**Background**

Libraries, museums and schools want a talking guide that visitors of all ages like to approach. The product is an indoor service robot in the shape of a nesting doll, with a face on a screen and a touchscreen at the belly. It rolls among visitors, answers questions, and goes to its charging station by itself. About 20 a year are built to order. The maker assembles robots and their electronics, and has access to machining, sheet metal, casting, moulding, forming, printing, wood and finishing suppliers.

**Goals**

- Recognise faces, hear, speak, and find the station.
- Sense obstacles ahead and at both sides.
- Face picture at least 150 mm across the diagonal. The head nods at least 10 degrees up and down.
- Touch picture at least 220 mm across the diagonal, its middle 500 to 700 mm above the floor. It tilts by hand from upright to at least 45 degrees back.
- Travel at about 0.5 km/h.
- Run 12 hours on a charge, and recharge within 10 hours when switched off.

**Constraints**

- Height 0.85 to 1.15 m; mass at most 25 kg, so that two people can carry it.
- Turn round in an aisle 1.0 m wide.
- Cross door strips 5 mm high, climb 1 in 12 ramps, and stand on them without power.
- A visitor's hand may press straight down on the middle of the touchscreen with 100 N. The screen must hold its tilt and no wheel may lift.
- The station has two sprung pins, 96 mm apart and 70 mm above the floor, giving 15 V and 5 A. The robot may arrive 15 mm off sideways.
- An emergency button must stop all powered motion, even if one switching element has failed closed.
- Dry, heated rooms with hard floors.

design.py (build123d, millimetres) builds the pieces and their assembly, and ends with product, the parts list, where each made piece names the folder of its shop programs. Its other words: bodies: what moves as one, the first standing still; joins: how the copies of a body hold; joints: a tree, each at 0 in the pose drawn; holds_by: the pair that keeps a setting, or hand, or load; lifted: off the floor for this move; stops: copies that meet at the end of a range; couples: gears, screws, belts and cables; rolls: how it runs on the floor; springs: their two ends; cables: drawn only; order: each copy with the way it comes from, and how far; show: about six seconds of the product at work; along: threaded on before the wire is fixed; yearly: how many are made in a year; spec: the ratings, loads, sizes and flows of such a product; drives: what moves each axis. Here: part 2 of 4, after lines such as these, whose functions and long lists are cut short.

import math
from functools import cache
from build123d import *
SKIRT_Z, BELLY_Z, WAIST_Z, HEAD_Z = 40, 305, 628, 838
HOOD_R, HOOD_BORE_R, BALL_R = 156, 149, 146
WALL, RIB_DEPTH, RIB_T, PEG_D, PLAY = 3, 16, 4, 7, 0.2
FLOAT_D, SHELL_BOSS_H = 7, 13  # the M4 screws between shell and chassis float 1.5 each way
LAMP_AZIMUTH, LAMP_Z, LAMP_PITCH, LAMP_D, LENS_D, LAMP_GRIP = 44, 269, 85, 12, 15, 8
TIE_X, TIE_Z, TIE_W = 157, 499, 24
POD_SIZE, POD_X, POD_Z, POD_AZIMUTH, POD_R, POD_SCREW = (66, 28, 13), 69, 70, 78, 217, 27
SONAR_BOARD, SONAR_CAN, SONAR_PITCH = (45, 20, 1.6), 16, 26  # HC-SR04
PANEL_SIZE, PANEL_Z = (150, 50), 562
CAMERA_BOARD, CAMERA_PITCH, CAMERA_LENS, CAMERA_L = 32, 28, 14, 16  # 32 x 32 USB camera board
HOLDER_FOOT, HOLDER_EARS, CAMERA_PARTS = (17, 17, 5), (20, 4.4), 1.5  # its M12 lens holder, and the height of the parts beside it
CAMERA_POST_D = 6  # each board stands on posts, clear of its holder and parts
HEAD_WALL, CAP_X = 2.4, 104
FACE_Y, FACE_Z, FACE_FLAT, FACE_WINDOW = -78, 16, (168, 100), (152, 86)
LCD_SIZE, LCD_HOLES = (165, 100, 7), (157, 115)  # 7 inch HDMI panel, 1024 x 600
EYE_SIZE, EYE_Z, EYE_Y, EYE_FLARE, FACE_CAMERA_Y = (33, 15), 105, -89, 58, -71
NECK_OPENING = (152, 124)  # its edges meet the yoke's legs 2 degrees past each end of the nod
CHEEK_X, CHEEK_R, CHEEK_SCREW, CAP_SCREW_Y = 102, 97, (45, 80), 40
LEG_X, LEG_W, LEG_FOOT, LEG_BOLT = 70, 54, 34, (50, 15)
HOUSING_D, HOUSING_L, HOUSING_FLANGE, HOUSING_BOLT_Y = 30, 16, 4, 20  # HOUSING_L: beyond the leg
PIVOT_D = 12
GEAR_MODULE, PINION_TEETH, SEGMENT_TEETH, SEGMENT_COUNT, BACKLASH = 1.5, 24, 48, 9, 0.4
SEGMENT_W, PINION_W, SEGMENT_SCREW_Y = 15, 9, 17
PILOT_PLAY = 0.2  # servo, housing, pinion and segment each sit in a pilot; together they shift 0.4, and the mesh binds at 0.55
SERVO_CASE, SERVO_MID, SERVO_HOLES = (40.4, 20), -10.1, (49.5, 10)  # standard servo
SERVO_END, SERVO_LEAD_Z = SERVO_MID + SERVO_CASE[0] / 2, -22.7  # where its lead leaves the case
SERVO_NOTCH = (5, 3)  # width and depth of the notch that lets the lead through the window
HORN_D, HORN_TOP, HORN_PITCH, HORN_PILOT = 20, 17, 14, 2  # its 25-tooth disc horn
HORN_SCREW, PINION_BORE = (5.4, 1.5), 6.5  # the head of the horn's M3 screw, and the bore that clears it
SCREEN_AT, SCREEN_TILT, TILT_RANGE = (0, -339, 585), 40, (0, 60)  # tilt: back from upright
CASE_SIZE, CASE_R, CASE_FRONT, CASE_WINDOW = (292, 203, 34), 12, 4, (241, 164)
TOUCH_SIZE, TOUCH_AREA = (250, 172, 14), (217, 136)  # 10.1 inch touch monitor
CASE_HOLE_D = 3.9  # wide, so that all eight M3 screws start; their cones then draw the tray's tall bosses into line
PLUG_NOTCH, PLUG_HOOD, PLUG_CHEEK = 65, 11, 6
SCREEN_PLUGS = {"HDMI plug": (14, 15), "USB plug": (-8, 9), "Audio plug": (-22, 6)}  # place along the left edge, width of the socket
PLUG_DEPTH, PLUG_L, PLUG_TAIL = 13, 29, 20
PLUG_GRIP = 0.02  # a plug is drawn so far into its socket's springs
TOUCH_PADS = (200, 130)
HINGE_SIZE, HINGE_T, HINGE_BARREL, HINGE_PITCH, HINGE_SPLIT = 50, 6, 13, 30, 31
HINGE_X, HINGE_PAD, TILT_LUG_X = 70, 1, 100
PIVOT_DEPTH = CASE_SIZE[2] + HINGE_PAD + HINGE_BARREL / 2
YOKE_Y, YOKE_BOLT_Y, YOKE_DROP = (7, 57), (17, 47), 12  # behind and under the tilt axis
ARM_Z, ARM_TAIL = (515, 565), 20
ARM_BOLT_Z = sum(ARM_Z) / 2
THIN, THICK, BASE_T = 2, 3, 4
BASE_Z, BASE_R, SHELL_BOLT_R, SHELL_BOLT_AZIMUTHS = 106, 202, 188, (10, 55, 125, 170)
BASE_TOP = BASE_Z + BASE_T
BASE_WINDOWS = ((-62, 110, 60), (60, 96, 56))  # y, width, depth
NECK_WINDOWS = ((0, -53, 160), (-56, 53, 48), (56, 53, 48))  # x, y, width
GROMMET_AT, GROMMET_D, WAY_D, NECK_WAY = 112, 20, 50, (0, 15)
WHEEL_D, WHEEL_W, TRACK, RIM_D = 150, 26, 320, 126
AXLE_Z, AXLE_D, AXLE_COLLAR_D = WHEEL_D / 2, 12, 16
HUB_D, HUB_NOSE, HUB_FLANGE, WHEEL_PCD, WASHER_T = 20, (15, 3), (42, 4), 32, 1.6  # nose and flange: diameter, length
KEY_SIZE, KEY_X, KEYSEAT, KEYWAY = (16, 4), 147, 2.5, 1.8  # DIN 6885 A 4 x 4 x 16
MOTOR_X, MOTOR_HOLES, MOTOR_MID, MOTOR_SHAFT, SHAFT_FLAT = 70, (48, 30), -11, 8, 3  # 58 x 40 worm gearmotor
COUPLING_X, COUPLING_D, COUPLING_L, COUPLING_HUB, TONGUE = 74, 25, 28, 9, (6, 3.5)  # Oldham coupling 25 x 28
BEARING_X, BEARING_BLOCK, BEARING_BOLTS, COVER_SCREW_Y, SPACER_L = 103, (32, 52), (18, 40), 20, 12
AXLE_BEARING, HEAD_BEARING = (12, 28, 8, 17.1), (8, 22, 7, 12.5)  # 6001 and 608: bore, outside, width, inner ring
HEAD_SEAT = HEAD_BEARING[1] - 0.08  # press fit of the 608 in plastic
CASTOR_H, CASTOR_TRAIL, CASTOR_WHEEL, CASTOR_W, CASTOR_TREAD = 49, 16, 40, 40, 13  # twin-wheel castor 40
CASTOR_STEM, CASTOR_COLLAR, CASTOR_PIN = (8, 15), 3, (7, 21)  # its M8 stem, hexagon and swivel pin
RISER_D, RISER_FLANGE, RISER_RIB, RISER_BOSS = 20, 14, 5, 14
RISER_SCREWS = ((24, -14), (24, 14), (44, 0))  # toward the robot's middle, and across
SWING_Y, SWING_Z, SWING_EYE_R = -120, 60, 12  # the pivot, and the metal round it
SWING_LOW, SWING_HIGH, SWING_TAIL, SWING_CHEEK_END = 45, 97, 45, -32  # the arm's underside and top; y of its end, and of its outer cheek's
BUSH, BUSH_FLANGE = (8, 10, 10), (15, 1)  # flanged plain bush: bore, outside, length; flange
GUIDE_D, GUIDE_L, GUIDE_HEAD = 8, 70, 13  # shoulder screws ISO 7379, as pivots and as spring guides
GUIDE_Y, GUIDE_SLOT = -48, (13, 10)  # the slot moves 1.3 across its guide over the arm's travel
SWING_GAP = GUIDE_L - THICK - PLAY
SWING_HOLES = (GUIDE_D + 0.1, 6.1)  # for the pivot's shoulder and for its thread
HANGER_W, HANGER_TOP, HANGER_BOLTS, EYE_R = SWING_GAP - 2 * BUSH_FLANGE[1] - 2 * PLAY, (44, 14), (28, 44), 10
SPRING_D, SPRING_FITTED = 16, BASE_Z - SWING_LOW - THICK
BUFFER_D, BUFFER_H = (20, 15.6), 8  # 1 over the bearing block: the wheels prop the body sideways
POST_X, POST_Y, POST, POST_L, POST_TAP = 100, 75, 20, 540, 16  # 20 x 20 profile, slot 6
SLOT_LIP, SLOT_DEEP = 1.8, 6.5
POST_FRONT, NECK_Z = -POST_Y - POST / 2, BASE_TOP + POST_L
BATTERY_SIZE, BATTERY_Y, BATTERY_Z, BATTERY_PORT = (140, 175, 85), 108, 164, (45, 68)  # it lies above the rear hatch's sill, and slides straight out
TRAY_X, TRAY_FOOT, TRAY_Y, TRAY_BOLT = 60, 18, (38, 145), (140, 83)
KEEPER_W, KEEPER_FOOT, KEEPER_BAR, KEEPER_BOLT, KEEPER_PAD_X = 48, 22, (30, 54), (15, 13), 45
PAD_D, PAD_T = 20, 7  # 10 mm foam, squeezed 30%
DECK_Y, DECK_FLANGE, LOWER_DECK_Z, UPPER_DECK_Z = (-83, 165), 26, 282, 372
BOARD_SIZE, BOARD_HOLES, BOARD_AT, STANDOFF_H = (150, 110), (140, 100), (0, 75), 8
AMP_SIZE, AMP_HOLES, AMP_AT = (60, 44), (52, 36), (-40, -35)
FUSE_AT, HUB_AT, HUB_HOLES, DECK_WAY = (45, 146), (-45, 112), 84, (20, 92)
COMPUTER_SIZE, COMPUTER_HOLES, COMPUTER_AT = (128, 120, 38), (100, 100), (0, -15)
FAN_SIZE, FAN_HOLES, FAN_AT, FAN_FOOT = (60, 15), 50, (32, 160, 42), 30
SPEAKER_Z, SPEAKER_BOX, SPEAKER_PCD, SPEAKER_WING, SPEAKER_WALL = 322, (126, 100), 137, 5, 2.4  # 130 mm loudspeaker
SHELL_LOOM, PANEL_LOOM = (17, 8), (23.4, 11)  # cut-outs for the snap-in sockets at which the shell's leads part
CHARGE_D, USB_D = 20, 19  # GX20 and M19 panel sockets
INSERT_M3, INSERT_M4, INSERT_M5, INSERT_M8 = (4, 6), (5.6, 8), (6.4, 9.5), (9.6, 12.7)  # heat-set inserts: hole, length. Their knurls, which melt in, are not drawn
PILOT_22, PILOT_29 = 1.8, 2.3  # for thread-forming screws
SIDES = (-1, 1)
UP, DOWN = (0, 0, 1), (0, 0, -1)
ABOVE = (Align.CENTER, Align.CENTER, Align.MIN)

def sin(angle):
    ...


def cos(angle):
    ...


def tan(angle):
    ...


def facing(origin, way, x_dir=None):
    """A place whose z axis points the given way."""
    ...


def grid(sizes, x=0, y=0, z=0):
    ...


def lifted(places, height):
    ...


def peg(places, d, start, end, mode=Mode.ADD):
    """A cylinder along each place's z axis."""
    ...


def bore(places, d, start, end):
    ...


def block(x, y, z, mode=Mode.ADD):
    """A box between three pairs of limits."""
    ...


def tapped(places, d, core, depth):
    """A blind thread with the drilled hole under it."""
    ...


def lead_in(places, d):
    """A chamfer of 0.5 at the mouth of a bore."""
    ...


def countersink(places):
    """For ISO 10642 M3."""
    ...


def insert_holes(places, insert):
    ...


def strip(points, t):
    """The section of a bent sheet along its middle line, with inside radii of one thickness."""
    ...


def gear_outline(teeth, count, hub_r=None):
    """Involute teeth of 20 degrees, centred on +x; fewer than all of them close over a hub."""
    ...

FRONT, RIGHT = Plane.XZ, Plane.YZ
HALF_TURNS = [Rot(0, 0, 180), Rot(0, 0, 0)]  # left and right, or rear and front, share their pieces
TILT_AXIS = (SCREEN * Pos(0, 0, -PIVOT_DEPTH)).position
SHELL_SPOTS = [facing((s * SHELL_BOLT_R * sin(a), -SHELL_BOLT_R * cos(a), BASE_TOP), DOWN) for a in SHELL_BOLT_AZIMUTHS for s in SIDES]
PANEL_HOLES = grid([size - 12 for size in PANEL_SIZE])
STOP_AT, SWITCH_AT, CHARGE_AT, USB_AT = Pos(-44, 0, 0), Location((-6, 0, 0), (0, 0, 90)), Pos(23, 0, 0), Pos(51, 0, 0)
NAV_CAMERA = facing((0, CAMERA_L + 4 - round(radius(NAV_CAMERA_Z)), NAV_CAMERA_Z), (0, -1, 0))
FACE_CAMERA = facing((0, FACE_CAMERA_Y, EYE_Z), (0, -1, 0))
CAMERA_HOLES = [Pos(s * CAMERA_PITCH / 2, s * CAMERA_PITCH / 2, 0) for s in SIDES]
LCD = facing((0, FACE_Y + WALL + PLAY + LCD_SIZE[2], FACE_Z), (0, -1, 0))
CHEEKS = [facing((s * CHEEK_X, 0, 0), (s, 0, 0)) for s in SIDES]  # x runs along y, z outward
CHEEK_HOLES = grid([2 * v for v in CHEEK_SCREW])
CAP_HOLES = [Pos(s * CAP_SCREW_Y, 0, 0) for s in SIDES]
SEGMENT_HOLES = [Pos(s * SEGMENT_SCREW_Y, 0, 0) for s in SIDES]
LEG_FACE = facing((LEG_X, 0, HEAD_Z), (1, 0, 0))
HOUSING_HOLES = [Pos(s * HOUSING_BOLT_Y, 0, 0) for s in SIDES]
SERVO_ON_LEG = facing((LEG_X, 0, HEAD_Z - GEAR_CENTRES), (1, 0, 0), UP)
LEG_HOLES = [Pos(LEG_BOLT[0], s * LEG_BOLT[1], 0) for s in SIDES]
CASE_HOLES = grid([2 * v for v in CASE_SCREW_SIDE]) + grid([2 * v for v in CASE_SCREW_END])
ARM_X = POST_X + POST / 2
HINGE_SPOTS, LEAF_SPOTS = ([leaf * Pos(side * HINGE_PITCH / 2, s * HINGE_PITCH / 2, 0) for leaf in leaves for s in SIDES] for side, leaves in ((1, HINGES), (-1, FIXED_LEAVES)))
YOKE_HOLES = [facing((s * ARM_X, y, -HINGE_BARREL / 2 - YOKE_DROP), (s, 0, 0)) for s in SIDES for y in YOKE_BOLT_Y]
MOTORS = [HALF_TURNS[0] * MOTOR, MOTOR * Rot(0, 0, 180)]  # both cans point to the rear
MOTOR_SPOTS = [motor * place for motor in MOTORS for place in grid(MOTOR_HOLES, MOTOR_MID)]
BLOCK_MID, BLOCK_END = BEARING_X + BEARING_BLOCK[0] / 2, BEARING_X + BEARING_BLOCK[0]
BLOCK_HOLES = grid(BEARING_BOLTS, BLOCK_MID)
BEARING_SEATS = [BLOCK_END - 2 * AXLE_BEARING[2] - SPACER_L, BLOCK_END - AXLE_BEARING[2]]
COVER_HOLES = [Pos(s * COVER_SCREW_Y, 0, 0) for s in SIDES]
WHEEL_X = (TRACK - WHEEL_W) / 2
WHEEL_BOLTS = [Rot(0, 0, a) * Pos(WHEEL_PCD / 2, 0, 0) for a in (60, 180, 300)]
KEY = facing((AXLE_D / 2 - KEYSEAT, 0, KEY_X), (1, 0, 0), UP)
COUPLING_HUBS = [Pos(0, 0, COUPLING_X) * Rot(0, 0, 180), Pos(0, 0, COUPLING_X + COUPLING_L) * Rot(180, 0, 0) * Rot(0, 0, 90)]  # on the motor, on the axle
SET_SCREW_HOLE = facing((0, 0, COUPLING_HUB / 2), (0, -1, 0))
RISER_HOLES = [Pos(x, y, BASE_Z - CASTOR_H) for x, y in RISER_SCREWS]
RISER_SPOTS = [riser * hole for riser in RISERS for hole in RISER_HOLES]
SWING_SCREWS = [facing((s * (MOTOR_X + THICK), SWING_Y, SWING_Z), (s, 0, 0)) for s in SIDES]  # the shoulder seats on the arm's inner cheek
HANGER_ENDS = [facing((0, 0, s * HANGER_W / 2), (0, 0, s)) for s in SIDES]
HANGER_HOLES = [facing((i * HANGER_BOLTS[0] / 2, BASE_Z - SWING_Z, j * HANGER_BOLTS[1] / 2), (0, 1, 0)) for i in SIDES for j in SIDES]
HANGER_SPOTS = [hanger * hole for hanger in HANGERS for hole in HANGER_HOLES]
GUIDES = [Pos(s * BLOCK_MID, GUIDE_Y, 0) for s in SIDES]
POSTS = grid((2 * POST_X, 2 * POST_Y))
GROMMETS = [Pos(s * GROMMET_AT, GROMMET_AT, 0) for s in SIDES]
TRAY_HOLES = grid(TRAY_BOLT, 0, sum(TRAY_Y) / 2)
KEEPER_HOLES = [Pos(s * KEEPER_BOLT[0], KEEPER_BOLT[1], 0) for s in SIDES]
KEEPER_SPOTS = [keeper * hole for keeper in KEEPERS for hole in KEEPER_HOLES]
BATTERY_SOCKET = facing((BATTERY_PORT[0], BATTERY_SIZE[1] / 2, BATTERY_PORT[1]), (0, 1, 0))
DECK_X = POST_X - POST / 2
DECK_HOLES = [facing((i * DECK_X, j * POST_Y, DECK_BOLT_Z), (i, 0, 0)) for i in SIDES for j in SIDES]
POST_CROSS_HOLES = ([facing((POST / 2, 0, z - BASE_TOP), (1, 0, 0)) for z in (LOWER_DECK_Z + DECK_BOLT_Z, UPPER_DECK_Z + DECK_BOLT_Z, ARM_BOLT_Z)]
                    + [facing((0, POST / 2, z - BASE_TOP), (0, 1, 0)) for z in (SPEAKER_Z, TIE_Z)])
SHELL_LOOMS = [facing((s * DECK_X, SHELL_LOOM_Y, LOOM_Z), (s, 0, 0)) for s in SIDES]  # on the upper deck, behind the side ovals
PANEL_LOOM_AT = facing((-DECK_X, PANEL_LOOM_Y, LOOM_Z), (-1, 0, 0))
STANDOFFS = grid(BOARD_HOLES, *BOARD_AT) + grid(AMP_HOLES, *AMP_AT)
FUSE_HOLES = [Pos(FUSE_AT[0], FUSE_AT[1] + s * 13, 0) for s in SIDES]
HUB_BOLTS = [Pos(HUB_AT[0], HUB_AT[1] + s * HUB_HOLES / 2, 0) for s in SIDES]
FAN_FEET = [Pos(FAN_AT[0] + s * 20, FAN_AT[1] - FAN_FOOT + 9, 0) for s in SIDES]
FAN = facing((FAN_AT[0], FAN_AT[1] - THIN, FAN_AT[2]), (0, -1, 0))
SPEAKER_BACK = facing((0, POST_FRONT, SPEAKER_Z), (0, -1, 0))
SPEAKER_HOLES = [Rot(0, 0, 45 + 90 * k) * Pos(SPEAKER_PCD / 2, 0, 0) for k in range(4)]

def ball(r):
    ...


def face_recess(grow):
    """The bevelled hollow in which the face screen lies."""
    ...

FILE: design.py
def eye_scoop(grow):
    """The camera window's recess flares to both sides."""
    reach = 25
    with BuildPart() as scoop:
        for depth, flare in ((THIN - grow, 0), (THIN + reach, reach * tan(EYE_FLARE))):
            with BuildSketch(FRONT.offset(depth - EYE_Y)):
                with Locations((0, EYE_Z)):
                    SlotOverall(EYE_SIZE[0] + 2 * (flare + grow) + 1, EYE_SIZE[1] + 2 * grow + 1)
        loft()
    return scoop.part


def head_shell(depth):
    """Front (-1) or rear (1) half of the ball's white band."""
    screws = [cheek * hole for cheek in CHEEKS for hole in CHEEK_HOLES]
    with BuildPart() as room:
        add(ball(BALL_R - HEAD_WALL))
        block((WALL - CHEEK_X, CHEEK_X - WALL), (-200, 200), (-200, 200), Mode.INTERSECT)
        bore(screws, 12, 0, -12)
        if depth < 0:
            add([face_recess(WALL), eye_scoop(WALL)], mode=Mode.SUBTRACT)
            bore([LCD * hole for hole in grid(LCD_HOLES)], 9, 0, 30)
            with Locations(FACE_CAMERA):
                Box(EYE_SIZE[0] + 5, CAMERA_BOARD + 4, 50, align=ABOVE, mode=Mode.SUBTRACT)
    with BuildPart() as shell:
        add(ball(BALL_R))
        block((PLAY - CAP_X, CAP_X - PLAY), (0, depth * 200), (-200, 200), Mode.INTERSECT)
        add(room.part, mode=Mode.SUBTRACT)
        bore(CHEEKS, 2 * CHEEK_R + 2 * PLAY, 0, 10)
        bore(CHEEKS, 2 * CHEEK_R - 26, 0, -WALL - 1)
        bore(screws, PILOT_29, 1, -10)
        with Locations((0, 0, -BALL_R)):
            Box(*NECK_OPENING, 90, mode=Mode.SUBTRACT)
        if depth < 0:
            add([face_recess(0), eye_scoop(0)], mode=Mode.SUBTRACT)
            with Locations(LCD):
                Box(*FACE_WINDOW, 30, mode=Mode.SUBTRACT)
            bore([LCD * hole for hole in grid(LCD_HOLES)], PILOT_29, -1, 10)
            with BuildSketch(FRONT.offset(-EYE_Y)):
                with Locations((0, EYE_Z)):
                    SlotOverall(*EYE_SIZE)
            extrude(amount=40, mode=Mode.SUBTRACT)
            with BuildSketch(FACE_CAMERA):  # the board bears on four corner posts only
                Rectangle(CAMERA_BOARD + 1, CAMERA_BOARD + 1)
                with GridLocations(CAMERA_BOARD - 2, CAMERA_BOARD - 2, 2, 2):
                    RectangleRounded(CAMERA_POST_D + 2, CAMERA_POST_D + 2, CAMERA_POST_D / 2, mode=Mode.SUBTRACT)
            extrude(amount=CAMERA_PARTS + 1, mode=Mode.SUBTRACT)
            with Locations(FACE_CAMERA):  # for the lens holder
                Box(sum(HOLDER_EARS) + 2, HOLDER_FOOT[1] + 2, HOLDER_FOOT[2] + 2, align=ABOVE, mode=Mode.SUBTRACT)
            bore([FACE_CAMERA], CAMERA_LENS + 2, -1, CAMERA_L - 2)
            bore([FACE_CAMERA], CAMERA_LENS + 0.6, -1, 30)
            bore([FACE_CAMERA * hole for hole in CAMERA_HOLES], PILOT_22, -1, 6)
    return shell.part


def make_face_shell():
    return head_shell(-1)


def make_rear_head_shell():
    return head_shell(1)


@cache
def make_head_cap():
    """The blue side of the ball; z runs outward from the cheek's inner face."""
    with BuildPart() as room:
        with Locations((0, 0, -CHEEK_X)):
            Sphere(BALL_R - HEAD_WALL)
        bore(CAP_HOLES, 12, 0, 50)
    with BuildPart() as cap:
        with Locations((0, 0, -CHEEK_X)):
            Sphere(BALL_R)
        split(bisect_by=Plane.XY.offset(CAP_X - CHEEK_X))
        add(room.part, mode=Mode.SUBTRACT)
        bore(CAP_HOLES, 3.4, 0, 10)
        bore(CAP_HOLES, 7, THIN + 4, 50)
    return cap.part


def make_camera_window():
    with BuildPart() as window:
        with BuildSketch():
            SlotOverall(EYE_SIZE[0] - 0.4, EYE_SIZE[1] - 0.4)
            Circle(3, mode=Mode.SUBTRACT)
        extrude(amount=THIN)
    return window.part


@cache
def make_head_cheek():
    with BuildPart() as cheek:
        with BuildSketch():
            Circle(CHEEK_R)
            with PolarLocations(64, 6, 30):
                Circle(21, mode=Mode.SUBTRACT)
        extrude(amount=THIN)
        bore([Pos()], HEAD_BEARING[0] + 0.2, 0, THIN)
        bore(CHEEK_HOLES + SEGMENT_HOLES, 3.4, 0, THIN)
        bore(CAP_HOLES, 4.2, 0, THIN)
    return cheek.part


PIVOT_SHOULDER, PIVOT_JOURNAL, PIVOT_SPIGOT, PIVOT_TAP = CHEEK_X - LEG_X - HOUSING_L, HEAD_BEARING[2] + 1, THIN - 0.3, 10


@cache
def make_head_pivot():
    """z = 0 is the shoulder against the cheek; the journal points to -z."""
    with BuildPart() as pivot:
        peg([Pos()], PIVOT_D, 0, -PIVOT_SHOULDER)
        peg([Pos()], HEAD_BEARING[0], PIVOT_SPIGOT, -PIVOT_SHOULDER - PIVOT_JOURNAL)
        chamfer(pivot.faces().sort_by(Axis.Z)[0].edges(), 0.5)
        tapped([Pos(0, 0, PIVOT_SPIGOT)], 5, 4.2, PIVOT_SPIGOT + PIVOT_TAP)
    return pivot.part


HOUSING_H = HOUSING_FLANGE + THICK + HOUSING_L


@cache
def make_bearing_housing():
    """Flanged seat for a 608 bearing; its boss passes through the leg, which locates it."""
    with BuildPart() as housing:
        with BuildSketch():
            SlotCenterToCenter(2 * HOUSING_BOLT_Y, 12)
            Circle(HOUSING_D / 2 + 2)
        extrude(amount=HOUSING_FLANGE)
        peg([Pos()], HOUSING_D, 0, HOUSING_H)
        chamfer(housing.faces().sort_by(Axis.Z)[-1].edges(), 0.5)
        bore([Pos()], HEAD_SEAT, HOUSING_H - HEAD_BEARING[2], HOUSING_H)
        lead_in([Pos(0, 0, HOUSING_H)], HEAD_BEARING[1])
        bore([Pos()], HEAD_BEARING[1] - 4, 0, HOUSING_H)
        bore(HOUSING_HOLES, 3.4, 0, HOUSING_FLANGE)
    return housing.part


def make_gear_segment():
    """Teeth toward +x."""
    with BuildPart() as segment:
        with BuildSketch():
            add(gear_outline(SEGMENT_TEETH, SEGMENT_COUNT, 20))
            Circle(24)
        extrude(amount=SEGMENT_W)
        bore([Pos()], PIVOT_D + PILOT_PLAY, 0, SEGMENT_W)
        bore([Rot(0, 0, 90) * hole for hole in SEGMENT_HOLES], PILOT_29, 0, SEGMENT_W)
    return segment.part


HORN_HOLES = [Pos(s * HORN_PITCH / 2, 0, 0) for s in SIDES]


def make_pinion():
    """z = 0 is the floor of the recess that centres it on the horn."""
    with BuildPart() as pinion:
        with BuildSketch(Plane.XY.offset(-HORN_PILOT)):
            add(gear_outline(PINION_TEETH, PINION_TEETH))
        extrude(amount=HORN_PILOT + PINION_W)
        bore([Pos()], HORN_D + PILOT_PLAY, 0, -HORN_PILOT)
        bore([Pos()], PINION_BORE, 0, PINION_W)
        bore(HORN_HOLES, 3.4, 0, PINION_W)
    return pinion.part


@cache
def make_yoke_leg():
    """Drawn as the right leg. Both legs are one piece; the left one's window takes the servo."""
    foot = NECK_Z + THICK
    with BuildPart() as leg:
        with BuildSketch(FRONT):
            add(strip([(LEG_X - LEG_FOOT, foot + THICK / 2), (LEG_X - THICK / 2, foot + THICK / 2), (LEG_X - THICK / 2, HEAD_Z + LEG_W / 2)], THICK))
        extrude(amount=LEG_W / 2, both=True)
        fillet(leg.edges().filter_by(Axis.X).group_by(Axis.Z)[-1], LEG_W / 2 - 2)
        bore([LEG_FACE], HOUSING_D + PILOT_PLAY, 1, -5)
        bore([LEG_FACE * hole for hole in HOUSING_HOLES] + [SERVO_ON_LEG * hole for hole in grid(SERVO_HOLES, SERVO_MID)], 3.4, 1, -5)
        with Locations(SERVO_ON_LEG * Pos(SERVO_MID, 0, 0)):
            Box(SERVO_CASE[0] + PILOT_PLAY, SERVO_CASE[1] + PILOT_PLAY, 10, mode=Mode.SUBTRACT)
        with BuildSketch(Plane(SERVO_ON_LEG * Pos(SERVO_END, 0, 0))):
            SlotOverall(2 * SERVO_NOTCH[1], SERVO_NOTCH[0])
        extrude(amount=-THICK, mode=Mode.SUBTRACT)
        bore(LEG_HOLES, 4.5, foot - 1, foot + 5)
    return leg.part


# ---------------------------------------------------------------- belly screen
def make_screen_frame():
    w, h, t = CASE_SIZE
    with BuildPart() as frame:
        with BuildSketch():
            RectangleRounded(w, h, CASE_R)
            with Locations((-w / 2, 0)):  # a hood with two cheeks guards the plugs
                RectangleRounded(2 * PLUG_HOOD, PLUG_NOTCH + 2 * PLUG_CHEEK, 4)
        extrude(amount=-t)
        fillet(frame.faces().sort_by(Axis.Z)[-1].edges(), 3)
        with BuildSketch(Plane.XY.offset(-CASE_FRONT)):
            RectangleRounded(w - 2 * WALL, h - 2 * WALL, CASE_R - WALL)
        extrude(amount=-t, mode=Mode.SUBTRACT)
        with BuildSketch(Plane.XY.offset(-CASE_FRONT)):  # a rim locates the monitor
            Rectangle(TOUCH_SIZE[0] + 4, TOUCH_SIZE[1] + 4)
            Rectangle(TOUCH_SIZE[0] + 0.6, TOUCH_SIZE[1] + 0.6, mode=Mode.SUBTRACT)
        extrude(amount=-3)
        with BuildSketch():
            RectangleRounded(*CASE_WINDOW, 3)
        extrude(amount=-CASE_FRONT, mode=Mode.SUBTRACT)
        block((-w / 2 - PLUG_HOOD - 1, WALL + 1 - w / 2), (-PLUG_NOTCH / 2, PLUG_NOTCH / 2), (-CASE_FRONT - 3, -t), Mode.SUBTRACT)
        for s in SIDES:  # a rib backs each cheek
            block((1 - w / 2, -TOUCH_SIZE[0] / 2 - 1), (s * PLUG_NOTCH / 2, s * (PLUG_NOTCH / 2 + PLUG_CHEEK)), (-CASE_FRONT, WALL + 0.5 - t))
        countersink(CASE_HOLES)
        bore(CASE_HOLES, CASE_HOLE_D, 0, -CASE_FRONT)
    return frame.part


PAD_SEAT = -CASE_FRONT - TOUCH_SIZE[2] - PAD_T


def make_screen_tray():
    w, h, t = CASE_SIZE
    with BuildPart() as tray:
        with BuildSketch(Plane.XY.offset(-t)):
            RectangleRounded(w - 2 * WALL - 0.6, h - 2 * WALL - 0.6, CASE_R - WALL)
        extrude(amount=WALL)
        peg(CASE_HOLES, 9, -t, -CASE_FRONT)
        peg(grid(TOUCH_PADS), PAD_D + 2, -t, PAD_SEAT)
        peg(HINGE_SPOTS, 14, -HINGE_PAD, -14)
        block((-TOUCH_PADS[0] / 2, TOUCH_PADS[0] / 2), (-HINGE_PITCH / 2 - 1.5, 1.5 - HINGE_PITCH / 2), (-t, -t + 11))  # ribs stiffen it round the hinges
        for x in [place.position.X for place in HINGE_SPOTS]:
            block((x - 1.5, x + 1.5), (-TOUCH_SIZE[1] / 2, TOUCH_SIZE[1] / 2), (-t, -t + 11))
        for s in SIDES:  # seats for the hinges' leaves
            block((s * (HINGE_X - HINGE_SIZE / 2), s * (HINGE_X + HINGE_SIZE / 2)), (-HINGE_BARREL / 2, -HINGE_SIZE / 2), (-t, -t - HINGE_PAD))
        lean, face = TILT_RANGE[1], HINGE_BARREL / 2 + THICK
        with BuildSketch(*[RIGHT.offset(s * TILT_LUG_X) for s in SIDES]):  # two lugs land on the yoke at the end of the tilt
            root, tip = [Vector(y * sin(lean) + face * cos(lean), face * sin(lean) - y * cos(lean) - PIVOT_DEPTH) for y in (0, 30)]
            Polygon(root, tip, (tip.X + 8, root.Y), align=None)
        extrude(amount=3, both=True)
        insert_holes(lifted(CASE_HOLES, -CASE_FRONT), INSERT_M3)
        insert_holes(HINGE_SPOTS, INSERT_M5)
    return tray.part


def make_screen_yoke():
    """Bridges the arms' tips, and keeps the two hinges' pins in line."""
    x, low = ARM_X - THICK / 2, YOKE_HOLES[0].position.Z - 10
    with BuildPart() as yoke:
        with BuildSketch(FRONT.offset(-YOKE_Y[0])):
            add(strip([(-x, low), (-x, THICK / 2), (x, THICK / 2), (x, low)], THICK))
        extrude(amount=YOKE_Y[0] - YOKE_Y[1])
        fillet(yoke.edges().filter_by(Axis.X).group_by(Axis.Z)[0], 5)
        with BuildSketch():
            with Locations((0, sum(YOKE_Y) / 2)):
                SlotOverall(84, 26)
        extrude(amount=THICK, mode=Mode.SUBTRACT)
        bore(LEAF_SPOTS + YOKE_HOLES, CLINCH[5][0], 1, -THICK - 1)
    return yoke.part


@cache
def make_screen_arm():
    """Flat; x runs along the robot's y, y up. The yoke's screws drop into its slots, and its tip stops the screen upright."""
    tip, root, end = TILT_AXIS.Y - HINGE_BARREL / 2 - HINGE_PAD, POST / 2 - POST_Y, POST_Y + POST / 2
    seat = TILT_AXIS.Z - YOKE_DROP
    with BuildPart() as arm:
        with BuildSketch() as outline:
            Polygon((tip, ARM_Z[0]), (root, ARM_Z[0]), (end, ARM_BOLT_Z - ARM_TAIL / 2), (end, ARM_BOLT_Z + ARM_TAIL / 2), (root, ARM_Z[1]), (tip, ARM_Z[1]), align=None)
            fillet(outline.vertices().group_by(Axis.X)[0], 9)
            fillet(outline.vertices().group_by(Axis.X)[-1], 5)
            with Locations(*[(TILT_AXIS.Y + y, seat + 15) for y in YOKE_BOLT_Y]):
                SlotCenterToCenter(30, 5.3, rotation=90, mode=Mode.SUBTRACT)
            with Locations(*[(y, ARM_BOLT_Z) for y in (-205, -140)]):
                SlotOverall(52, 24, mode=Mode.SUBTRACT)
        extrude(amount=THICK)
        bore([Pos(s * POST_Y, ARM_BOLT_Z) for s in SIDES], 5.3, 0, THICK)
    return arm.part


def make_tie_bar():
    with BuildPart() as bar:
        with BuildSketch():
            RectangleRounded(2 * TIE_X + TIE_W, TIE_W, 6)
        extrude(amount=THICK)
        bore([Pos(s * POST_X, 0) for s in SIDES], 5.5, 0, THICK)
        bore([Pos(s * TIE_X, 0) for s in SIDES], 5.4, 0, THICK)
    return bar.part


# ---------------------------------------------------------------- chassis
def both_sides(places):
    return [turn * place for turn in HALF_TURNS for place in places]


def plan(places):
    return [Pos(place.position.X, place.position.Y) for place in places]


def make_base_plate():
    with BuildPart() as base:
        with BuildSketch():
            Circle(BASE_R)
            with Locations(*both_sides([Pos(WHEEL_X - 4 + 40, 0)])):  # wheel bays
                RectangleRounded(80, WHEEL_D - 4, 5, mode=Mode.SUBTRACT)
            for y, *size in BASE_WINDOWS:
                with Locations((0, y)):
                    RectangleRounded(*size, 15, mode=Mode.SUBTRACT)
        extrude(amount=BASE_T)
        bore(POSTS + plan(RISER_SPOTS + HANGER_SPOTS), 5.5, 0, BASE_T)
        bore(TRAY_HOLES, CLINCH[4][0], 0, BASE_T)
        bore(plan(SHELL_SPOTS), FLOAT_D, 0, BASE_T)
        bore(GUIDES, 6.2, 0, BASE_T)
        bore(GROMMETS, GROMMET_D, 0, BASE_T)
    return base.part


BLOCK_BELOW, BLOCK_ABOVE, BLOCK_TAP, COVER_TAP = AXLE_Z - SWING_LOW - THICK, SWING_HIGH - AXLE_Z, 11, 10
BLOCK_TAPS = [facing((hole.position.Y, -BLOCK_BELOW, hole.position.X - BEARING_X), (0, -1, 0)) for hole in BLOCK_HOLES]


@cache
def make_bearing_block():
    """About the axle: z outward from the block's inner face, y up. One bore takes both 6001 bearings."""
    length, width = BEARING_BLOCK
    with BuildPart() as housing:
        block((-width / 2, width / 2), (-BLOCK_BELOW, BLOCK_ABOVE), (0, length))
        bore([Pos()], AXLE_BEARING[1], BEARING_SEATS[0] - BEARING_X, length)
        bore([Pos()], AXLE_BEARING[1] - 4, 0, length)
        chamfer(housing.faces().sort_by(Axis.Z)[-1].inner_wires()[0].edges(), 0.5)
        tapped(lifted(COVER_HOLES, length), 4, 3.3, COVER_TAP)
        tapped(BLOCK_TAPS, 5, 4.2, BLOCK_TAP)
    return housing.part


@cache
def make_bearing_cover():
    with BuildPart() as cover:
        with BuildSketch():
            RectangleRounded(BEARING_BLOCK[1], 36, 6)
        extrude(amount=THIN)
        bore([Pos()], AXLE_BEARING[1] - 5, 0, THIN)
        bore(COVER_HOLES, 4.5, 0, THIN)
    return cover.part


AXLE_SHORT, HUB_END = 0.5, WHEEL_X + WHEEL_W  # the end screw clamps hub, spacer and inner rings against the collar: metal only
AXLE_STEPS = ((MOTOR_SHAFT, COUPLING_X + COUPLING_L - COUPLING_HUB - 1, BEARING_X), (AXLE_COLLAR_D, BEARING_X, BEARING_SEATS[0]),
              (AXLE_D, BEARING_SEATS[0], BLOCK_END), (AXLE_D - 0.04, BLOCK_END, HUB_END - AXLE_SHORT))  # diameter, from, to
AXLE_TAP, SPACER_BORE, FLAT_END = 12, 12.1, BEARING_X - 2


@cache
def make_axle():
    start, end = AXLE_STEPS[0][1], AXLE_STEPS[-1][2]
    with BuildPart() as axle:
        for step in AXLE_STEPS:
            peg([Pos()], *step)
        chamfer(axle.faces().sort_by(Axis.Z)[0].edges() + axle.faces().sort_by(Axis.Z)[-1].edges(), 0.5)
        block((SHAFT_FLAT, AXLE_D), (-AXLE_D, AXLE_D), (start, FLAT_END), Mode.SUBTRACT)  # for the coupling's set screw
        with BuildSketch(KEY):
            SlotOverall(*KEY_SIZE)
        extrude(amount=AXLE_D / 2, mode=Mode.SUBTRACT)
        tapped([Pos(0, 0, end)], 6, 5, AXLE_TAP)
    return axle.part


HUB_STEPS = ((HUB_NOSE[0], BLOCK_END, BLOCK_END + HUB_NOSE[1]), (HUB_D, BLOCK_END + HUB_NOSE[1], HUB_END), (HUB_FLANGE[0], WHEEL_X - HUB_FLANGE[1], WHEEL_X))

@cache
def make_wheel_hub():
    """Keyed to the axle; its nose bears on the outer bearing's inner ring."""
    with BuildPart() as hub:
        for step in HUB_STEPS:
            peg([Pos()], *step)
        chamfer(hub.faces().sort_by(Axis.Z)[-1].edges(), 0.5)
        bore([Pos()], AXLE_D, BLOCK_END, HUB_END)
        block((0, AXLE_D / 2 + KEYWAY), (-KEY_SIZE[1] / 2, KEY_SIZE[1] / 2), (BLOCK_END, HUB_END), Mode.SUBTRACT)
        bore(WHEEL_BOLTS, 4.5, *HUB_STEPS[-1][1:])
    return hub.part


@cache
def make_axle_spacer():
    with BuildPart() as spacer:
        peg([Pos()], AXLE_COLLAR_D, 0, SPACER_L)
        bore([Pos()], SPACER_BORE, 0, SPACER_L)
    return spacer.part


@cache
def make_wheel():
    """A spoked centre, screwed to the hub's flange; the tyre is bonded on against its own flange."""
    bolts = [Rot(0, 0, 180) * bolt for bolt in WHEEL_BOLTS]
    with BuildPart() as wheel:
        with BuildSketch():
            Circle(RIM_D / 2)
            Circle(RIM_D / 2 - 4, mode=Mode.SUBTRACT)
            with PolarLocations(RIM_D / 4, 6):
                Rectangle(RIM_D / 2 - 4, 4)
            Circle(HUB_D / 2 + 4)
        extrude(amount=WHEEL_W)
        peg([Pos()], RIM_D + 8, 0, 2)
        peg(bolts, 12, 0, WHEEL_W)
        bore([Pos()], HUB_D + PLAY, 0, WHEEL_W)
        lead_in([Pos(0, 0, WHEEL_W)], HUB_D + PLAY)
        insert_holes(lifted(bolts, WHEEL_W), INSERT_M4)
    return wheel.part


def drive_arm(side):
    """A channel that trails from its pivot. The motor is screwed to its tall inner cheek, and the bearing block stands on its floor."""
    inner, floor = MOTOR_X + THICK / 2, SWING_LOW + THICK / 2
    outer, nose, low = inner + SWING_GAP + THICK, SWING_Y - SWING_EYE_R, SWING_Z + SWING_EYE_R
    with BuildPart() as arm:
        with BuildSketch(FRONT.offset(-nose)):
            add(strip([(inner, SWING_HIGH + 1), (inner, floor), (outer, floor), (outer, low)], THICK))
        extrude(amount=nose - SWING_TAIL)
        with BuildSketch(RIGHT) as cheek:
            Polygon((nose, SWING_LOW), (SWING_TAIL, SWING_LOW), (SWING_TAIL, SWING_HIGH), (SWING_CHEEK_END, SWING_HIGH), (SWING_Y + 2 * SWING_EYE_R, low), (nose, low), align=None)
            fillet([corner for corner in cheek.vertices() if corner.Y > SWING_Z and corner.X in (nose, SWING_TAIL, SWING_CHEEK_END)], 6)
        extrude(amount=WHEEL_X, mode=Mode.INTERSECT)
        with BuildSketch():  # the outer cheek ends ahead of the hub
            Polygon((BLOCK_END, SWING_CHEEK_END), (WHEEL_X, SWING_CHEEK_END), (WHEEL_X, SWING_TAIL), (MOTOR_X + 20, SWING_TAIL), (BLOCK_END, -SWING_CHEEK_END), align=None)
            with Locations(GUIDES[1]):
                SlotOverall(*GUIDE_SLOT, rotation=90)
        extrude(amount=SWING_HIGH, mode=Mode.SUBTRACT)
        bore(BLOCK_HOLES, 5.5, SWING_LOW, SWING_LOW + THICK)
        bore(MOTORS[1:], 14, 0, THICK)
        bore(MOTOR_SPOTS[4:], 4.5, 0, THICK)
        bore(SWING_SCREWS[1:], SWING_HOLES[0], SWING_GAP, GUIDE_L)
        bore(SWING_SCREWS[1:], SWING_HOLES[1], 0, -THICK)
        if side < 0:
            mirror(about=Plane.YZ, mode=Mode.REPLACE)
    return arm.part


def make_drive_arm_left():
    return drive_arm(-1)


def make_drive_arm_right():
    return drive_arm(1)


@cache
def make_pivot_hanger():
    """Hangs under the base plate between a drive arm's cheeks; z runs along the pivot, y up."""
    top = BASE_Z - SWING_Z
    with BuildPart() as hanger:
        with BuildSketch():
            Circle(EYE_R)
            with Locations((0, top - HANGER_TOP[1] / 2)):
                Rectangle(*HANGER_TOP)
            make_hull()
            with Locations((0, top / 2)):
                Circle(EYE_R, mode=Mode.SUBTRACT)
        extrude(amount=HANGER_W / 2, both=True)
        bore(HANGER_ENDS[:1], BUSH[1], 0, -HANGER_W)
        insert_holes(HANGER_HOLES, INSERT_M5)
    return hanger.part


@cache
def make_castor_riser():
    """A ribbed post between the base plate and a castor, about the castor's axis; +x points to the robot's middle."""
    top = BASE_Z - CASTOR_H
    with BuildPart() as riser:
        with BuildSketch(Plane.XY.offset(top)):
            Circle(RISER_D / 2)
            with Locations(*RISER_SCREWS):
                Circle(RISER_BOSS / 2)
            make_hull()
        extrude(amount=-RISER_FLANGE)
        peg([Pos()], RISER_D, 0, top - RISER_FLANGE)
        for x, y in RISER_SCREWS[:2]:
            with BuildSketch(Plane((0, 0, 0), (x, y, 0), (y, -x, 0))):
                Polygon((0, 0), (RISER_D / 2 - 1, 0), (math.hypot(x, y) + RISER_RIB, top - RISER_FLANGE), (0, top - RISER_FLANGE), align=None)
            extrude(amount=RISER_RIB / 2, both=True)
        bore([Pos()], INSERT_M8[0], 0, CASTOR_STEM[1] + 2)
        insert_holes(RISER_HOLES, INSERT_M5)
    return riser.part


# 1.6 N/mm: 45 N as fitted and 36 N at full drop, which with the drive's own weight gives 39 and 34 N on the tyre.
SPRING_WIRE, SPRING_COILS, SPRING_FREE = 1.6, 14, 86


@cache
def make_drive_spring():
    """The coil's envelope, as fitted."""
    with BuildPart() as spring:
        peg([Pos()], SPRING_D, 0, SPRING_FITTED)
        bore([Pos()], SPRING_D - 2 * SPRING_WIRE, 0, SPRING_FITTED)
    return spring.part


def post_outline():
    """Corners of the 20 x 20 profile with four 6 mm slots."""
    face, lip, floor = POST / 2, POST / 2 - SLOT_LIP, POST / 2 - SLOT_DEEP
    slot = [(face, face - 0.6), (face, 3.1), (lip, 3.1), (lip, 5.4), (6.7, 5.4), (floor, 2.2)]
    side = [(x, -y) for x, y in slot] + slot[::-1]
    return [(round(x * cos(a) - y * sin(a), 2), round(x * sin(a) + y * cos(a), 2)) for a in (0, 90, 180, 270) for x, y in side]


POST_CORE, POST_ENDS = 4.2, [Pos(0, 0, POST_L), Rot(180, 0, 0)]


@cache
def make_post():
    with BuildPart() as post:
        with BuildSketch():
            Polygon(*post_outline(), align=None)
            Circle(POST_CORE / 2, mode=Mode.SUBTRACT)
        extrude(amount=POST_L)
        bore(POST_ENDS, 5, 0, -POST_TAP)
        bore(POST_CROSS_HOLES, 5.2, 1, -POST - 1)
    return post.part


def make_neck_plate():
    with BuildPart() as plate:
        with BuildSketch():
            RectangleRounded(2 * POST_X + POST + 4, 2 * POST_Y + POST + 4, 12)
            with Locations(NECK_WAY):  # the head's cables
                Circle(WAY_D / 2, mode=Mode.SUBTRACT)
            with Locations((0, NECK_WAY[1] - WAY_D / 2 - 10)):  # for the tie that relieves them
                with GridLocations(12, 0, 2, 1):
                    SlotOverall(8, 4, rotation=90, mode=Mode.SUBTRACT)
            for x, y, width in NECK_WINDOWS:
                with Locations((x, y)):
                    RectangleRounded(width, 36, 12, mode=Mode.SUBTRACT)
        extrude(amount=THICK)
        bore(POSTS, 5.5, 0, THICK)
        bore(both_sides(LEG_HOLES), 4.5, 0, THICK)
    return plate.part


def deck(holes, windows, cut_outs=()):
    """A channel between the posts, its top at z = 0. holes: pairs of places and diameter; windows: of middle and size; cut_outs: of places and size."""
    x = DECK_X - THIN / 2
    with BuildPart() as channel:
        with BuildSketch(FRONT.offset(-DECK_Y[0])):
            add(strip([(-x, -DECK_FLANGE), (-x, -THIN / 2), (x, -THIN / 2), (x, -DECK_FLANGE)], THIN))
        extrude(amount=DECK_Y[0] - DECK_Y[1])
        fillet(channel.edges().filter_by(Axis.X).group_by(Axis.Z)[0], 3)
        bore(DECK_HOLES, 5.5, 1, -4)
        for places, d in holes:
            bore(places, d, 1, -4)
        with BuildSketch():
            for middle, size in windows:
                with Locations(middle):
                    RectangleRounded(*size, 15)
        extrude(amount=-THIN, mode=Mode.SUBTRACT)
        for places, size in cut_outs:
            with Locations(*places):
                Box(*size, 8, mode=Mode.SUBTRACT)
    return channel.part


def make_lower_deck():
    return deck([(STANDOFFS, 4.2), (FUSE_HOLES, 3.4)], [(BOARD_AT, (120, 80)), ((-AMP_AT[0], AMP_AT[1]), (64, 64))])


def make_upper_deck():
    return deck([(grid(COMPUTER_HOLES, *COMPUTER_AT) + HUB_BOLTS + FAN_FEET, 3.4), ([Pos(*DECK_WAY)], WAY_D)], [(COMPUTER_AT, (84, 108))],
                [(SHELL_LOOMS, SHELL_LOOM), ([PANEL_LOOM_AT], PANEL_LOOM)])


def make_fan_bracket():
    x, y, z = FAN_AT
    with BuildPart() as bracket:
        with BuildSketch(RIGHT.offset(x)):
            add(strip([(y - FAN_FOOT, THIN / 2), (y - THIN / 2, THIN / 2), (y - THIN / 2, z + 33)], THIN))
        extrude(amount=33, both=True)
        fillet(bracket.edges().filter_by(Axis.Y).group_by(Axis.Z)[-1], 5)
        bore([FAN], FAN_SIZE[0] - 3, 1, -4)
        bore([FAN * hole for hole in grid((FAN_HOLES, FAN_HOLES))], 4.5, 1, -4)
        bore(FAN_FEET, 3.4, -1, 4)
    return bracket.part


def make_battery_tray():
    """A hat that lifts the pack to the hatch; its top runs on at both ends under the keepers."""
    x, foot, top, middle = TRAY_X - THIN / 2, BASE_TOP + THIN / 2, BATTERY_Z - THIN / 2, sum(TRAY_Y) / 2
    reach, flat = BATTERY_SIZE[1] / 2 + PAD_T + KEEPER_FOOT, TRAY_X - 3 * THIN
    with BuildPart() as tray:
        with BuildSketch(FRONT.offset(-TRAY_Y[0])):
            add(strip([(-TRAY_X - TRAY_FOOT, foot), (-x, foot), (-x, top), (x, top), (x, foot), (TRAY_X + TRAY_FOOT, foot)], THIN))
        extrude(amount=TRAY_Y[0] - TRAY_Y[1])
        with BuildSketch(Plane.XY.offset(BATTERY_Z)):
            edge = ((KEEPER_W / 2 + 6, BATTERY_Y - reach), (flat, TRAY_Y[0]), (flat, TRAY_Y[1]), (KEEPER_W / 2 + 6, BATTERY_Y + reach))
            Polygon(*[(s * across, y) for s in SIDES for across, y in edge[::s]], align=None)
        extrude(amount=THIN, dir=DOWN)
        with BuildSketch(Plane.XY.offset(BATTERY_Z)):
            with Locations((0, middle)):
                RectangleRounded(76, 84, 12)
        extrude(amount=-THIN, mode=Mode.SUBTRACT)
        with BuildSketch(RIGHT):
            with Locations((middle, (foot + top) / 2)):
                SlotOverall(76, 26)
        extrude(amount=TRAY_X + 1, both=True, mode=Mode.SUBTRACT)
        bore(TRAY_HOLES, 4.5, BASE_TOP, BASE_TOP + THIN)
        bore(KEEPER_SPOTS, CLINCH[4][0], 0, -THIN)
    return tray.part


@cache
def make_battery_keeper():
    """Presses on an end of the pack through two foam pads; its ears and lip stand 1 clear of the pack's sides and top."""
    x, top, reach = BATTERY_SIZE[0] / 2 + 1 + THIN / 2, BATTERY_SIZE[2] + 1 + THIN / 2, PAD_T + 16
    with BuildPart() as keeper:
        with BuildSketch(RIGHT):
            add(strip([(-reach, top), (THIN / 2, top), (THIN / 2, THIN / 2), (KEEPER_FOOT, THIN / 2)], THIN))
        extrude(amount=KEEPER_W / 2, both=True)
        with BuildSketch(Plane.XY.offset(KEEPER_BAR[0])):
            add(strip([(-x, -reach), (-x, THIN / 2), (x, THIN / 2), (x, -reach)], THIN))
        extrude(amount=KEEPER_BAR[1] - KEEPER_BAR[0], dir=UP)
        bore(KEEPER_HOLES, 4.5, 0, THIN)
    return keeper.part


def make_speaker_box():
    """It also carries the navigation camera, on a lug that reaches over the loudspeaker."""
    d, length = SPEAKER_BOX
    camera = SPEAKER_BACK.inverse() * NAV_CAMERA
    (_, middle, board), half = camera.position, CAMERA_BOARD / 2 + 2
    face, screws = board - 10, [camera * hole for hole in CAMERA_HOLES]
    with BuildPart() as box:
        peg([Pos()], d, 0, length)
        peg(SPEAKER_HOLES, 14, length - 16, length)
        block((-half, half), (middle - half, middle + half), (face - WALL, face))
        with BuildSketch(*[RIGHT.offset(s * (half - WALL / 2)) for s in SIDES]):
            Polygon((d / 2 - 5, length - 40), (middle + half, face - WALL), (middle - half, face - WALL), (middle - half - 3, length), (d / 2 - 5, length), align=None)
        extrude(amount=WALL / 2, both=True)
        peg(screws, 6, -1.6, -10)
        bore(screws, PILOT_22, 0, -9)
        bore([camera], 12, 0, -10 - WALL)  # the camera's lead
        bore([Pos()], d - 2 * SPEAKER_WALL, WALL, length)
        with BuildSketch():
            SlotOverall(2 * POST_X + POST, 30)
        extrude(amount=SPEAKER_WING)
        bore(SPEAKER_HOLES, PILOT_29, length, length - 11)
        bore([Pos(s * POST_X, 0) for s in SIDES], 5.6, 0, SPEAKER_WING)
        bore([Pos(-30, 0)], 8, 0, SPEAKER_WING)  # the loudspeaker's lead
    return box.part


def make_rear_panel():
    with BuildPart() as panel:
        with BuildSketch():
            RectangleRounded(*PANEL_SIZE, 6)
            with Locations(SWITCH_AT):
                Rectangle(28.5, 22, mode=Mode.SUBTRACT)
        extrude(amount=THIN)
        for place, d in ((STOP_AT, 22.3), (CHARGE_AT, CHARGE_D + PLAY), (USB_AT, USB_D + PLAY)):
            bore([place], d, 0, THIN)
        bore(PANEL_HOLES, 3.4, 0, THIN)
    return panel.part


def make_controller_board():
    with BuildPart() as board:
        with BuildSketch():
            Rectangle(*BOARD_SIZE)
        extrude(amount=1.6)
        bore(grid(BOARD_HOLES), 3.2, 0, 1.6)
    return board.part


GEARBOX, MOTOR_CAN, MOTOR_OUT, MOTOR_TAP = (58, 40, 33), (31.5, 66), 15, 6


@cache
def make_wheel_motor():
    """Worm gearbox, motor and encoder; the mounting face is z = 0."""
    with BuildPart() as motor:
        with BuildSketch():
            with Locations((MOTOR_MID, 0)):
                RectangleRounded(*GEARBOX[:2], 3)
        extrude(amount=-GEARBOX[2])
        can = [facing((MOTOR_MID - GEARBOX[0] / 2, 0, -GEARBOX[2] / 2), (-1, 0, 0))]
        peg(can, MOTOR_CAN[0], 0, MOTOR_CAN[1] - 14)
        peg(can, MOTOR_CAN[0] - 2, 0, MOTOR_CAN[1])  # the encoder's cap
        peg([Pos()], 13, 0, 1)
        bore([Pos()], MOTOR_SHAFT + 0.1, 1, -GEARBOX[2])
        bore(grid(MOTOR_HOLES, MOTOR_MID), 4, 0, -MOTOR_TAP)
    return motor.part


@cache
def make_motor_shaft():
    with BuildPart() as shaft:
        peg([Pos()], MOTOR_SHAFT, -GEARBOX[2], MOTOR_OUT)
        chamfer(shaft.edges().filter_by(GeomType.CIRCLE), 0.4)
        block((-5, 5), (SHAFT_FLAT, 5), (3, MOTOR_OUT), Mode.SUBTRACT)
    return shaft.part


@cache
def make_coupling_hub():
    with BuildPart() as hub:
        peg([Pos()], COUPLING_D, 0, COUPLING_HUB + TONGUE[1])
        for s in SIDES:
            block((-COUPLING_D, COUPLING_D), (s * TONGUE[0] / 2, s * COUPLING_D), (COUPLING_HUB, COUPLING_L), Mode.SUBTRACT)
        bore([Pos()], MOTOR_SHAFT + 0.03, 0, COUPLING_L)
        bore([SET_SCREW_HOLE], 4, 0, COUPLING_D)
    return hub.part


@cache
def make_coupling_disc():
    """Slides on both tongues, and so takes up what the motor stands off the axle's line."""
    with BuildPart() as disc:
        peg([Pos()], COUPLING_D, COUPLING_X + COUPLING_HUB + PLAY, COUPLING_X + COUPLING_L - COUPLING_HUB - PLAY)
        bore([Pos()], MOTOR_SHAFT + 1, COUPLING_X, COUPLING_X + COUPLING_L)
        with Locations(*COUPLING_HUBS):
            Box(COUPLING_D + 1, TONGUE[0], COUPLING_HUB + TONGUE[1], align=ABOVE, mode=Mode.SUBTRACT)
    return disc.part


@cache
def make_key():
    with BuildPart() as key:
        with BuildSketch():
            SlotOverall(*KEY_SIZE)
        extrude(amount=KEY_SIZE[1])
        chamfer(key.faces().sort_by(Axis.Z)[0].edges() + key.faces().sort_by(Axis.Z)[-1].edges(), 0.2)
    return key.part


@cache
def make_bush():
    """As sold it is a little over its seat's size, and has play on the shaft."""
    with BuildPart() as bush:
        peg([Pos()], BUSH[1] + 0.08, 0, BUSH_FLANGE[1] - BUSH[2])
        chamfer(bush.faces().sort_by(Axis.Z)[0].edges(), 0.5)
        peg([Pos()], BUSH_FLANGE[0], 0, BUSH_FLANGE[1])
        bore([Pos()], BUSH[0] + 0.06, -BUSH[2], BUSH_FLANGE[1])
    return bush.part


@cache
def make_buffer():
    with BuildPart() as buffer:
        with Locations((0, 0, -BUFFER_H / 2)):
            Cone(BUFFER_D[1] / 2, BUFFER_D[0] / 2, BUFFER_H)
    return buffer.part


@cache
def make_hinge_leaf(side):
    """The fixed (-1) leaf with the pin, or the moving (1) one; its back lies on z = 0, the pin along y."""
    inner, pin = HINGE_BARREL / 2 + 0.3, [facing((0, 0, HINGE_BARREL / 2), (0, 1, 0))]
    barrel = (side * HINGE_SIZE / 2, HINGE_SPLIT - HINGE_SIZE / 2 + PLAY * (side > 0))
    with BuildPart() as leaf:
        block((side * inner, side * HINGE_SIZE / 2), (-HINGE_SIZE / 2, HINGE_SIZE / 2), (0, HINGE_T))
        fillet(leaf.edges().filter_by(Axis.Z).group_by(Axis.X)[-(side > 0)], 3)
        block((0, side * inner), barrel, (0, HINGE_T))
        peg(pin, HINGE_BARREL, *barrel)
        if side > 0:
            bore(pin, 6.04, *barrel)
        else:
            peg(pin, 6, 0, HINGE_SIZE / 2 - 0.5)
        with Locations(*[(side * HINGE_PITCH / 2, s * HINGE_PITCH / 2, HINGE_T) for s in SIDES]):
            CounterSinkHole(5.3 / 2, 10.6 / 2, counter_sink_angle=90)
    return leaf.part


@cache
def make_tyre():
    with BuildPart() as tyre:
        peg([Pos()], WHEEL_D, 2, WHEEL_W)
        fillet(tyre.edges().filter_by(GeomType.CIRCLE), 6)
        bore([Pos()], RIM_D, 0, WHEEL_W)
    return tyre.part


@cache
def make_ring(inside, outside, height):
    """A washer, a pad or a ring of a bearing."""
    with BuildPart() as ring:
        peg([Pos()], outside, 0, height)
        if inside:
            bore([Pos()], inside, 0, height)
    return ring.part


def make_inner_ring(bearing):
    return make_ring(bearing[0], bearing[3], bearing[2])


def make_outer_ring(bearing):
    return make_ring(bearing[3] + 0.2, bearing[1], bearing[2])


CASTOR_AXLE = facing((CASTOR_TRAIL, 0, CASTOR_WHEEL / 2 - CASTOR_H), (0, 1, 0))
CASTOR_HUBS = [facing(CASTOR_AXLE.position, (0, s, 0)) for s in SIDES]  # z runs outward through each wheel
CASTOR_GAP = CASTOR_W - 2 * CASTOR_TREAD


@cache
def make_castor_stem():
    """z = 0 is the top of its hexagon."""
    with BuildPart() as stem:
        peg([Pos()], CASTOR_STEM[0], 0, CASTOR_STEM[1])
        chamfer(stem.edges().sort_by(Axis.Z)[-1], 1)
        with BuildSketch():
            RegularPolygon(6.4, 6, major_radius=False)
        extrude(amount=-CASTOR_COLLAR)
        peg([Pos()], CASTOR_PIN[0], 0, -CASTOR_PIN[1])
    return stem.part


@cache
def make_castor_hood():
    with BuildPart() as hood:
        with BuildSketch(Plane.XZ):
            with Locations((CASTOR_TRAIL, CASTOR_AXLE.position.Z)):
                Circle(CASTOR_WHEEL / 2 + 3)
                Rectangle(3 * CASTOR_WHEEL, 3 * CASTOR_WHEEL, rotation=35, align=(Align.CENTER, Align.MAX), mode=Mode.SUBTRACT)
        extrude(amount=CASTOR_W / 2 - 0.5, both=True)
        fillet(hood.edges().filter_by(GeomType.CIRCLE), 1.5)
        peg([Pos()], CASTOR_GAP + 3, -CASTOR_COLLAR - PLAY, -CASTOR_COLLAR - PLAY - CASTOR_WHEEL / 2)  # the boss that turns on the pin
        peg([CASTOR_AXLE], 24, -CASTOR_GAP / 2, CASTOR_GAP / 2)
        bore(CASTOR_HUBS, CASTOR_WHEEL + 2, CASTOR_GAP / 2, CASTOR_W / 2)
        peg(CASTOR_HUBS, 6, 0, CASTOR_W / 2 - 4)  # steel axle
        bore([Pos()], CASTOR_PIN[0] + PLAY, 0, -CASTOR_PIN[1] - PLAY)
    return hood.part


@cache
def make_castor_wheel(side):
    hub = [CASTOR_HUBS[side > 0]]
    with BuildPart() as wheel:
        peg(hub, CASTOR_WHEEL, CASTOR_GAP / 2 + 0.3, CASTOR_W / 2)
        fillet(wheel.edges().filter_by(GeomType.CIRCLE), 2.5)
        bore(hub, 28.8, CASTOR_W / 2 - 1.5, CASTOR_W / 2)  # the disc lies in from the tread
        peg(hub, 9.6, CASTOR_W / 2 - 3, CASTOR_W / 2)
        bore(hub, 6.2, 0, CASTOR_W / 2 - 3.9)
    return wheel.part


def make_servo_case():
    """The ears' underside is z = 0, the output on the z axis."""
    with BuildPart() as case:
        with BuildSketch(Plane.XY.offset(-26.7)):
            with Locations((SERVO_MID, 0)):
                RectangleRounded(*SERVO_CASE, 1)
        extrude(amount=36.7)
        with BuildSketch():
            with Locations((SERVO_MID, 0)):
                RectangleRounded(54.5, SERVO_CASE[1], 1.6)
        extrude(amount=2.5)
        bore(grid(SERVO_HOLES, SERVO_MID), 4.4, 0, 2.5)
        peg([Pos()], 13, 10, 11.6)
        bore([Pos()], 6.1, 6, 11.6)
    return case.part


def make_servo_output():
    """The spline with its aluminium disc horn and the screw that holds it."""
    with BuildPart() as output:
        peg([Pos()], 5.9, 6.2, HORN_TOP)
        peg([Pos()], 9, 12, HORN_TOP)
        peg([Pos()], HORN_D, HORN_TOP - 3.5, HORN_TOP)
        peg([Pos()], HORN_SCREW[0], HORN_TOP, HORN_TOP + HORN_SCREW[1])
        bore(HORN_HOLES, 3, HORN_TOP - 3.5, HORN_TOP)
    return output.part


def make_face_panel():
    with BuildPart() as panel:
        Box(*LCD_SIZE, align=ABOVE)
    return panel.part


def make_face_driver():
    with BuildPart() as board:
        with BuildSketch():
            Rectangle(*LCD_SIZE[:2])
            with GridLocations(LCD_HOLES[0], 0, 2, 1):
                SlotCenterToCenter(LCD_HOLES[1], 8, rotation=90)
        extrude(amount=-1.6)
        bore(grid(LCD_HOLES), 3.2, 0, -1.6)
        block((10, 50), (-8, 8), (-1.6, -8))  # HDMI and USB sockets
    return board.part


def make_touch_monitor():
    with BuildPart() as monitor:
        with BuildSketch():
            RectangleRounded(*TOUCH_SIZE[:2], 5)
        extrude(amount=-TOUCH_SIZE[2])
        Box(TOUCH_AREA[0] + 2.4, TOUCH_AREA[1] + 2.4, 8, mode=Mode.SUBTRACT)
        for y, width in SCREEN_PLUGS.values():
            with Locations((-TOUCH_SIZE[0] / 2, y, CASE_FRONT - PLUG_DEPTH)):
                Box(12, width, 6, mode=Mode.SUBTRACT)
    return monitor.part


def make_screen_plug(name):
    """An angled plug; z runs out of its socket, and its lead leaves along -y."""
    width = SCREEN_PLUGS[name][1]
    with BuildPart() as plug:
        with BuildSketch():
            RectangleRounded(width + 4, 10, 3)
        extrude(amount=PLUG_L)
        block((-width / 2, width / 2), (-3 - PLUG_GRIP, 3 + PLUG_GRIP), (0, -6))
        peg([facing((0, 0, PLUG_L - 5), (0, -1, 0))], 7, 0, PLUG_TAIL)
    return plug.part


def make_touch_panel():
    with BuildPart() as panel:
        with Locations((0, 0, -2)):
            Box(*TOUCH_AREA, 4)
    return panel.part


@cache
def make_camera():
    with BuildPart() as camera:
        with Locations((0, 0, -0.8)):
            Box(CAMERA_BOARD, CAMERA_BOARD, 1.6)
        bore(grid((CAMERA_PITCH, CAMERA_PITCH)), 2.4, 0, -1.6)
        Box(*HOLDER_FOOT, align=ABOVE)
        with BuildSketch():
            SlotCenterToCenter(*HOLDER_EARS)
        extrude(amount=HOLDER_FOOT[2] - 1)
        with GridLocations(0, 25, 1, 2):
            Box(18, 5, CAMERA_PARTS, align=ABOVE)  # chips
        peg([Pos()], CAMERA_LENS, 0, CAMERA_L)
        bore([Pos()], 7, CAMERA_L - 1, CAMERA_L)
        block((-5, 5), (-2, 2), (-1.6, -6))  # USB plug
    return camera.part


@cache
def make_sonar():
    with BuildPart() as sonar:
        Box(*SONAR_BOARD, align=ABOVE)
        cans = [Pos(s * SONAR_PITCH / 2, 0, 0) for s in SIDES]
        peg(cans, SONAR_CAN, 0, POD_SIZE[2])
        bore(cans, SONAR_CAN - 2, POD_SIZE[2] - 1, POD_SIZE[2])
        block((-4.5, 4.5), (3, 7), (0, 5))  # crystal
        block((-6, 6), (-9, -3), (0, -8))  # upright four-pin socket
        block((-5, 5), (-7, -5), (0, SONAR_BOARD[2] + 2))  # its solder tails
        for x in (-14, 0, 14):
            block((x - 5, x + 5), (0, 6), (0, -1.75))  # chips
    return sonar.part


LAMP_L = 16
LAMP_THREAD = (LAMP_D, 0.75)


@cache
def make_lamp():
    with BuildPart() as lamp:
        peg([Pos()], LENS_D, 0, 2.6)
        fillet(lamp.faces().sort_by(Axis.Z)[-1].edges(), 1.5)
        peg([Pos()], LAMP_D, 0, -LAMP_L)
    return lamp.part


def make_loudspeaker():
    with BuildPart() as speaker:
        with BuildSketch():
            Circle(65)
            with Locations(*SPEAKER_HOLES):
                Circle(7)
        extrude(amount=1.5)
        with Locations((0, 0, -15)):
            Cone(32, 58, 30)
        peg([Pos()], 72, -30, -52)  # magnet
        with Locations((0, 0, -10)):
            Cone(16, 54, 23, mode=Mode.SUBTRACT)
        bore(SPEAKER_HOLES, 3.6, 0, 1.5)
    return speaker.part


XT60 = (16, 8, 8)  # width, height and depth of its mouth


def make_battery():
    with BuildPart() as battery:
        with BuildSketch():
            RectangleRounded(*BATTERY_SIZE[:2], 6)
        extrude(amount=BATTERY_SIZE[2])
        chamfer(battery.faces().sort_by(Axis.Z)[-1].edges(), 3)
        with Locations(BATTERY_SOCKET):
            Box(*XT60[:2], 2 * XT60[2], mode=Mode.SUBTRACT)
    return battery.part


def make_battery_plug():
    with BuildPart() as plug:
        block((-XT60[0] / 2, XT60[0] / 2), (-XT60[1] / 2 - PLUG_GRIP, XT60[1] / 2 + PLUG_GRIP), (-XT60[2], 14))
        chamfer(plug.edges().filter_by(Axis.Z).group_by(Axis.X)[0], 2.5)  # keyed
    return plug.part
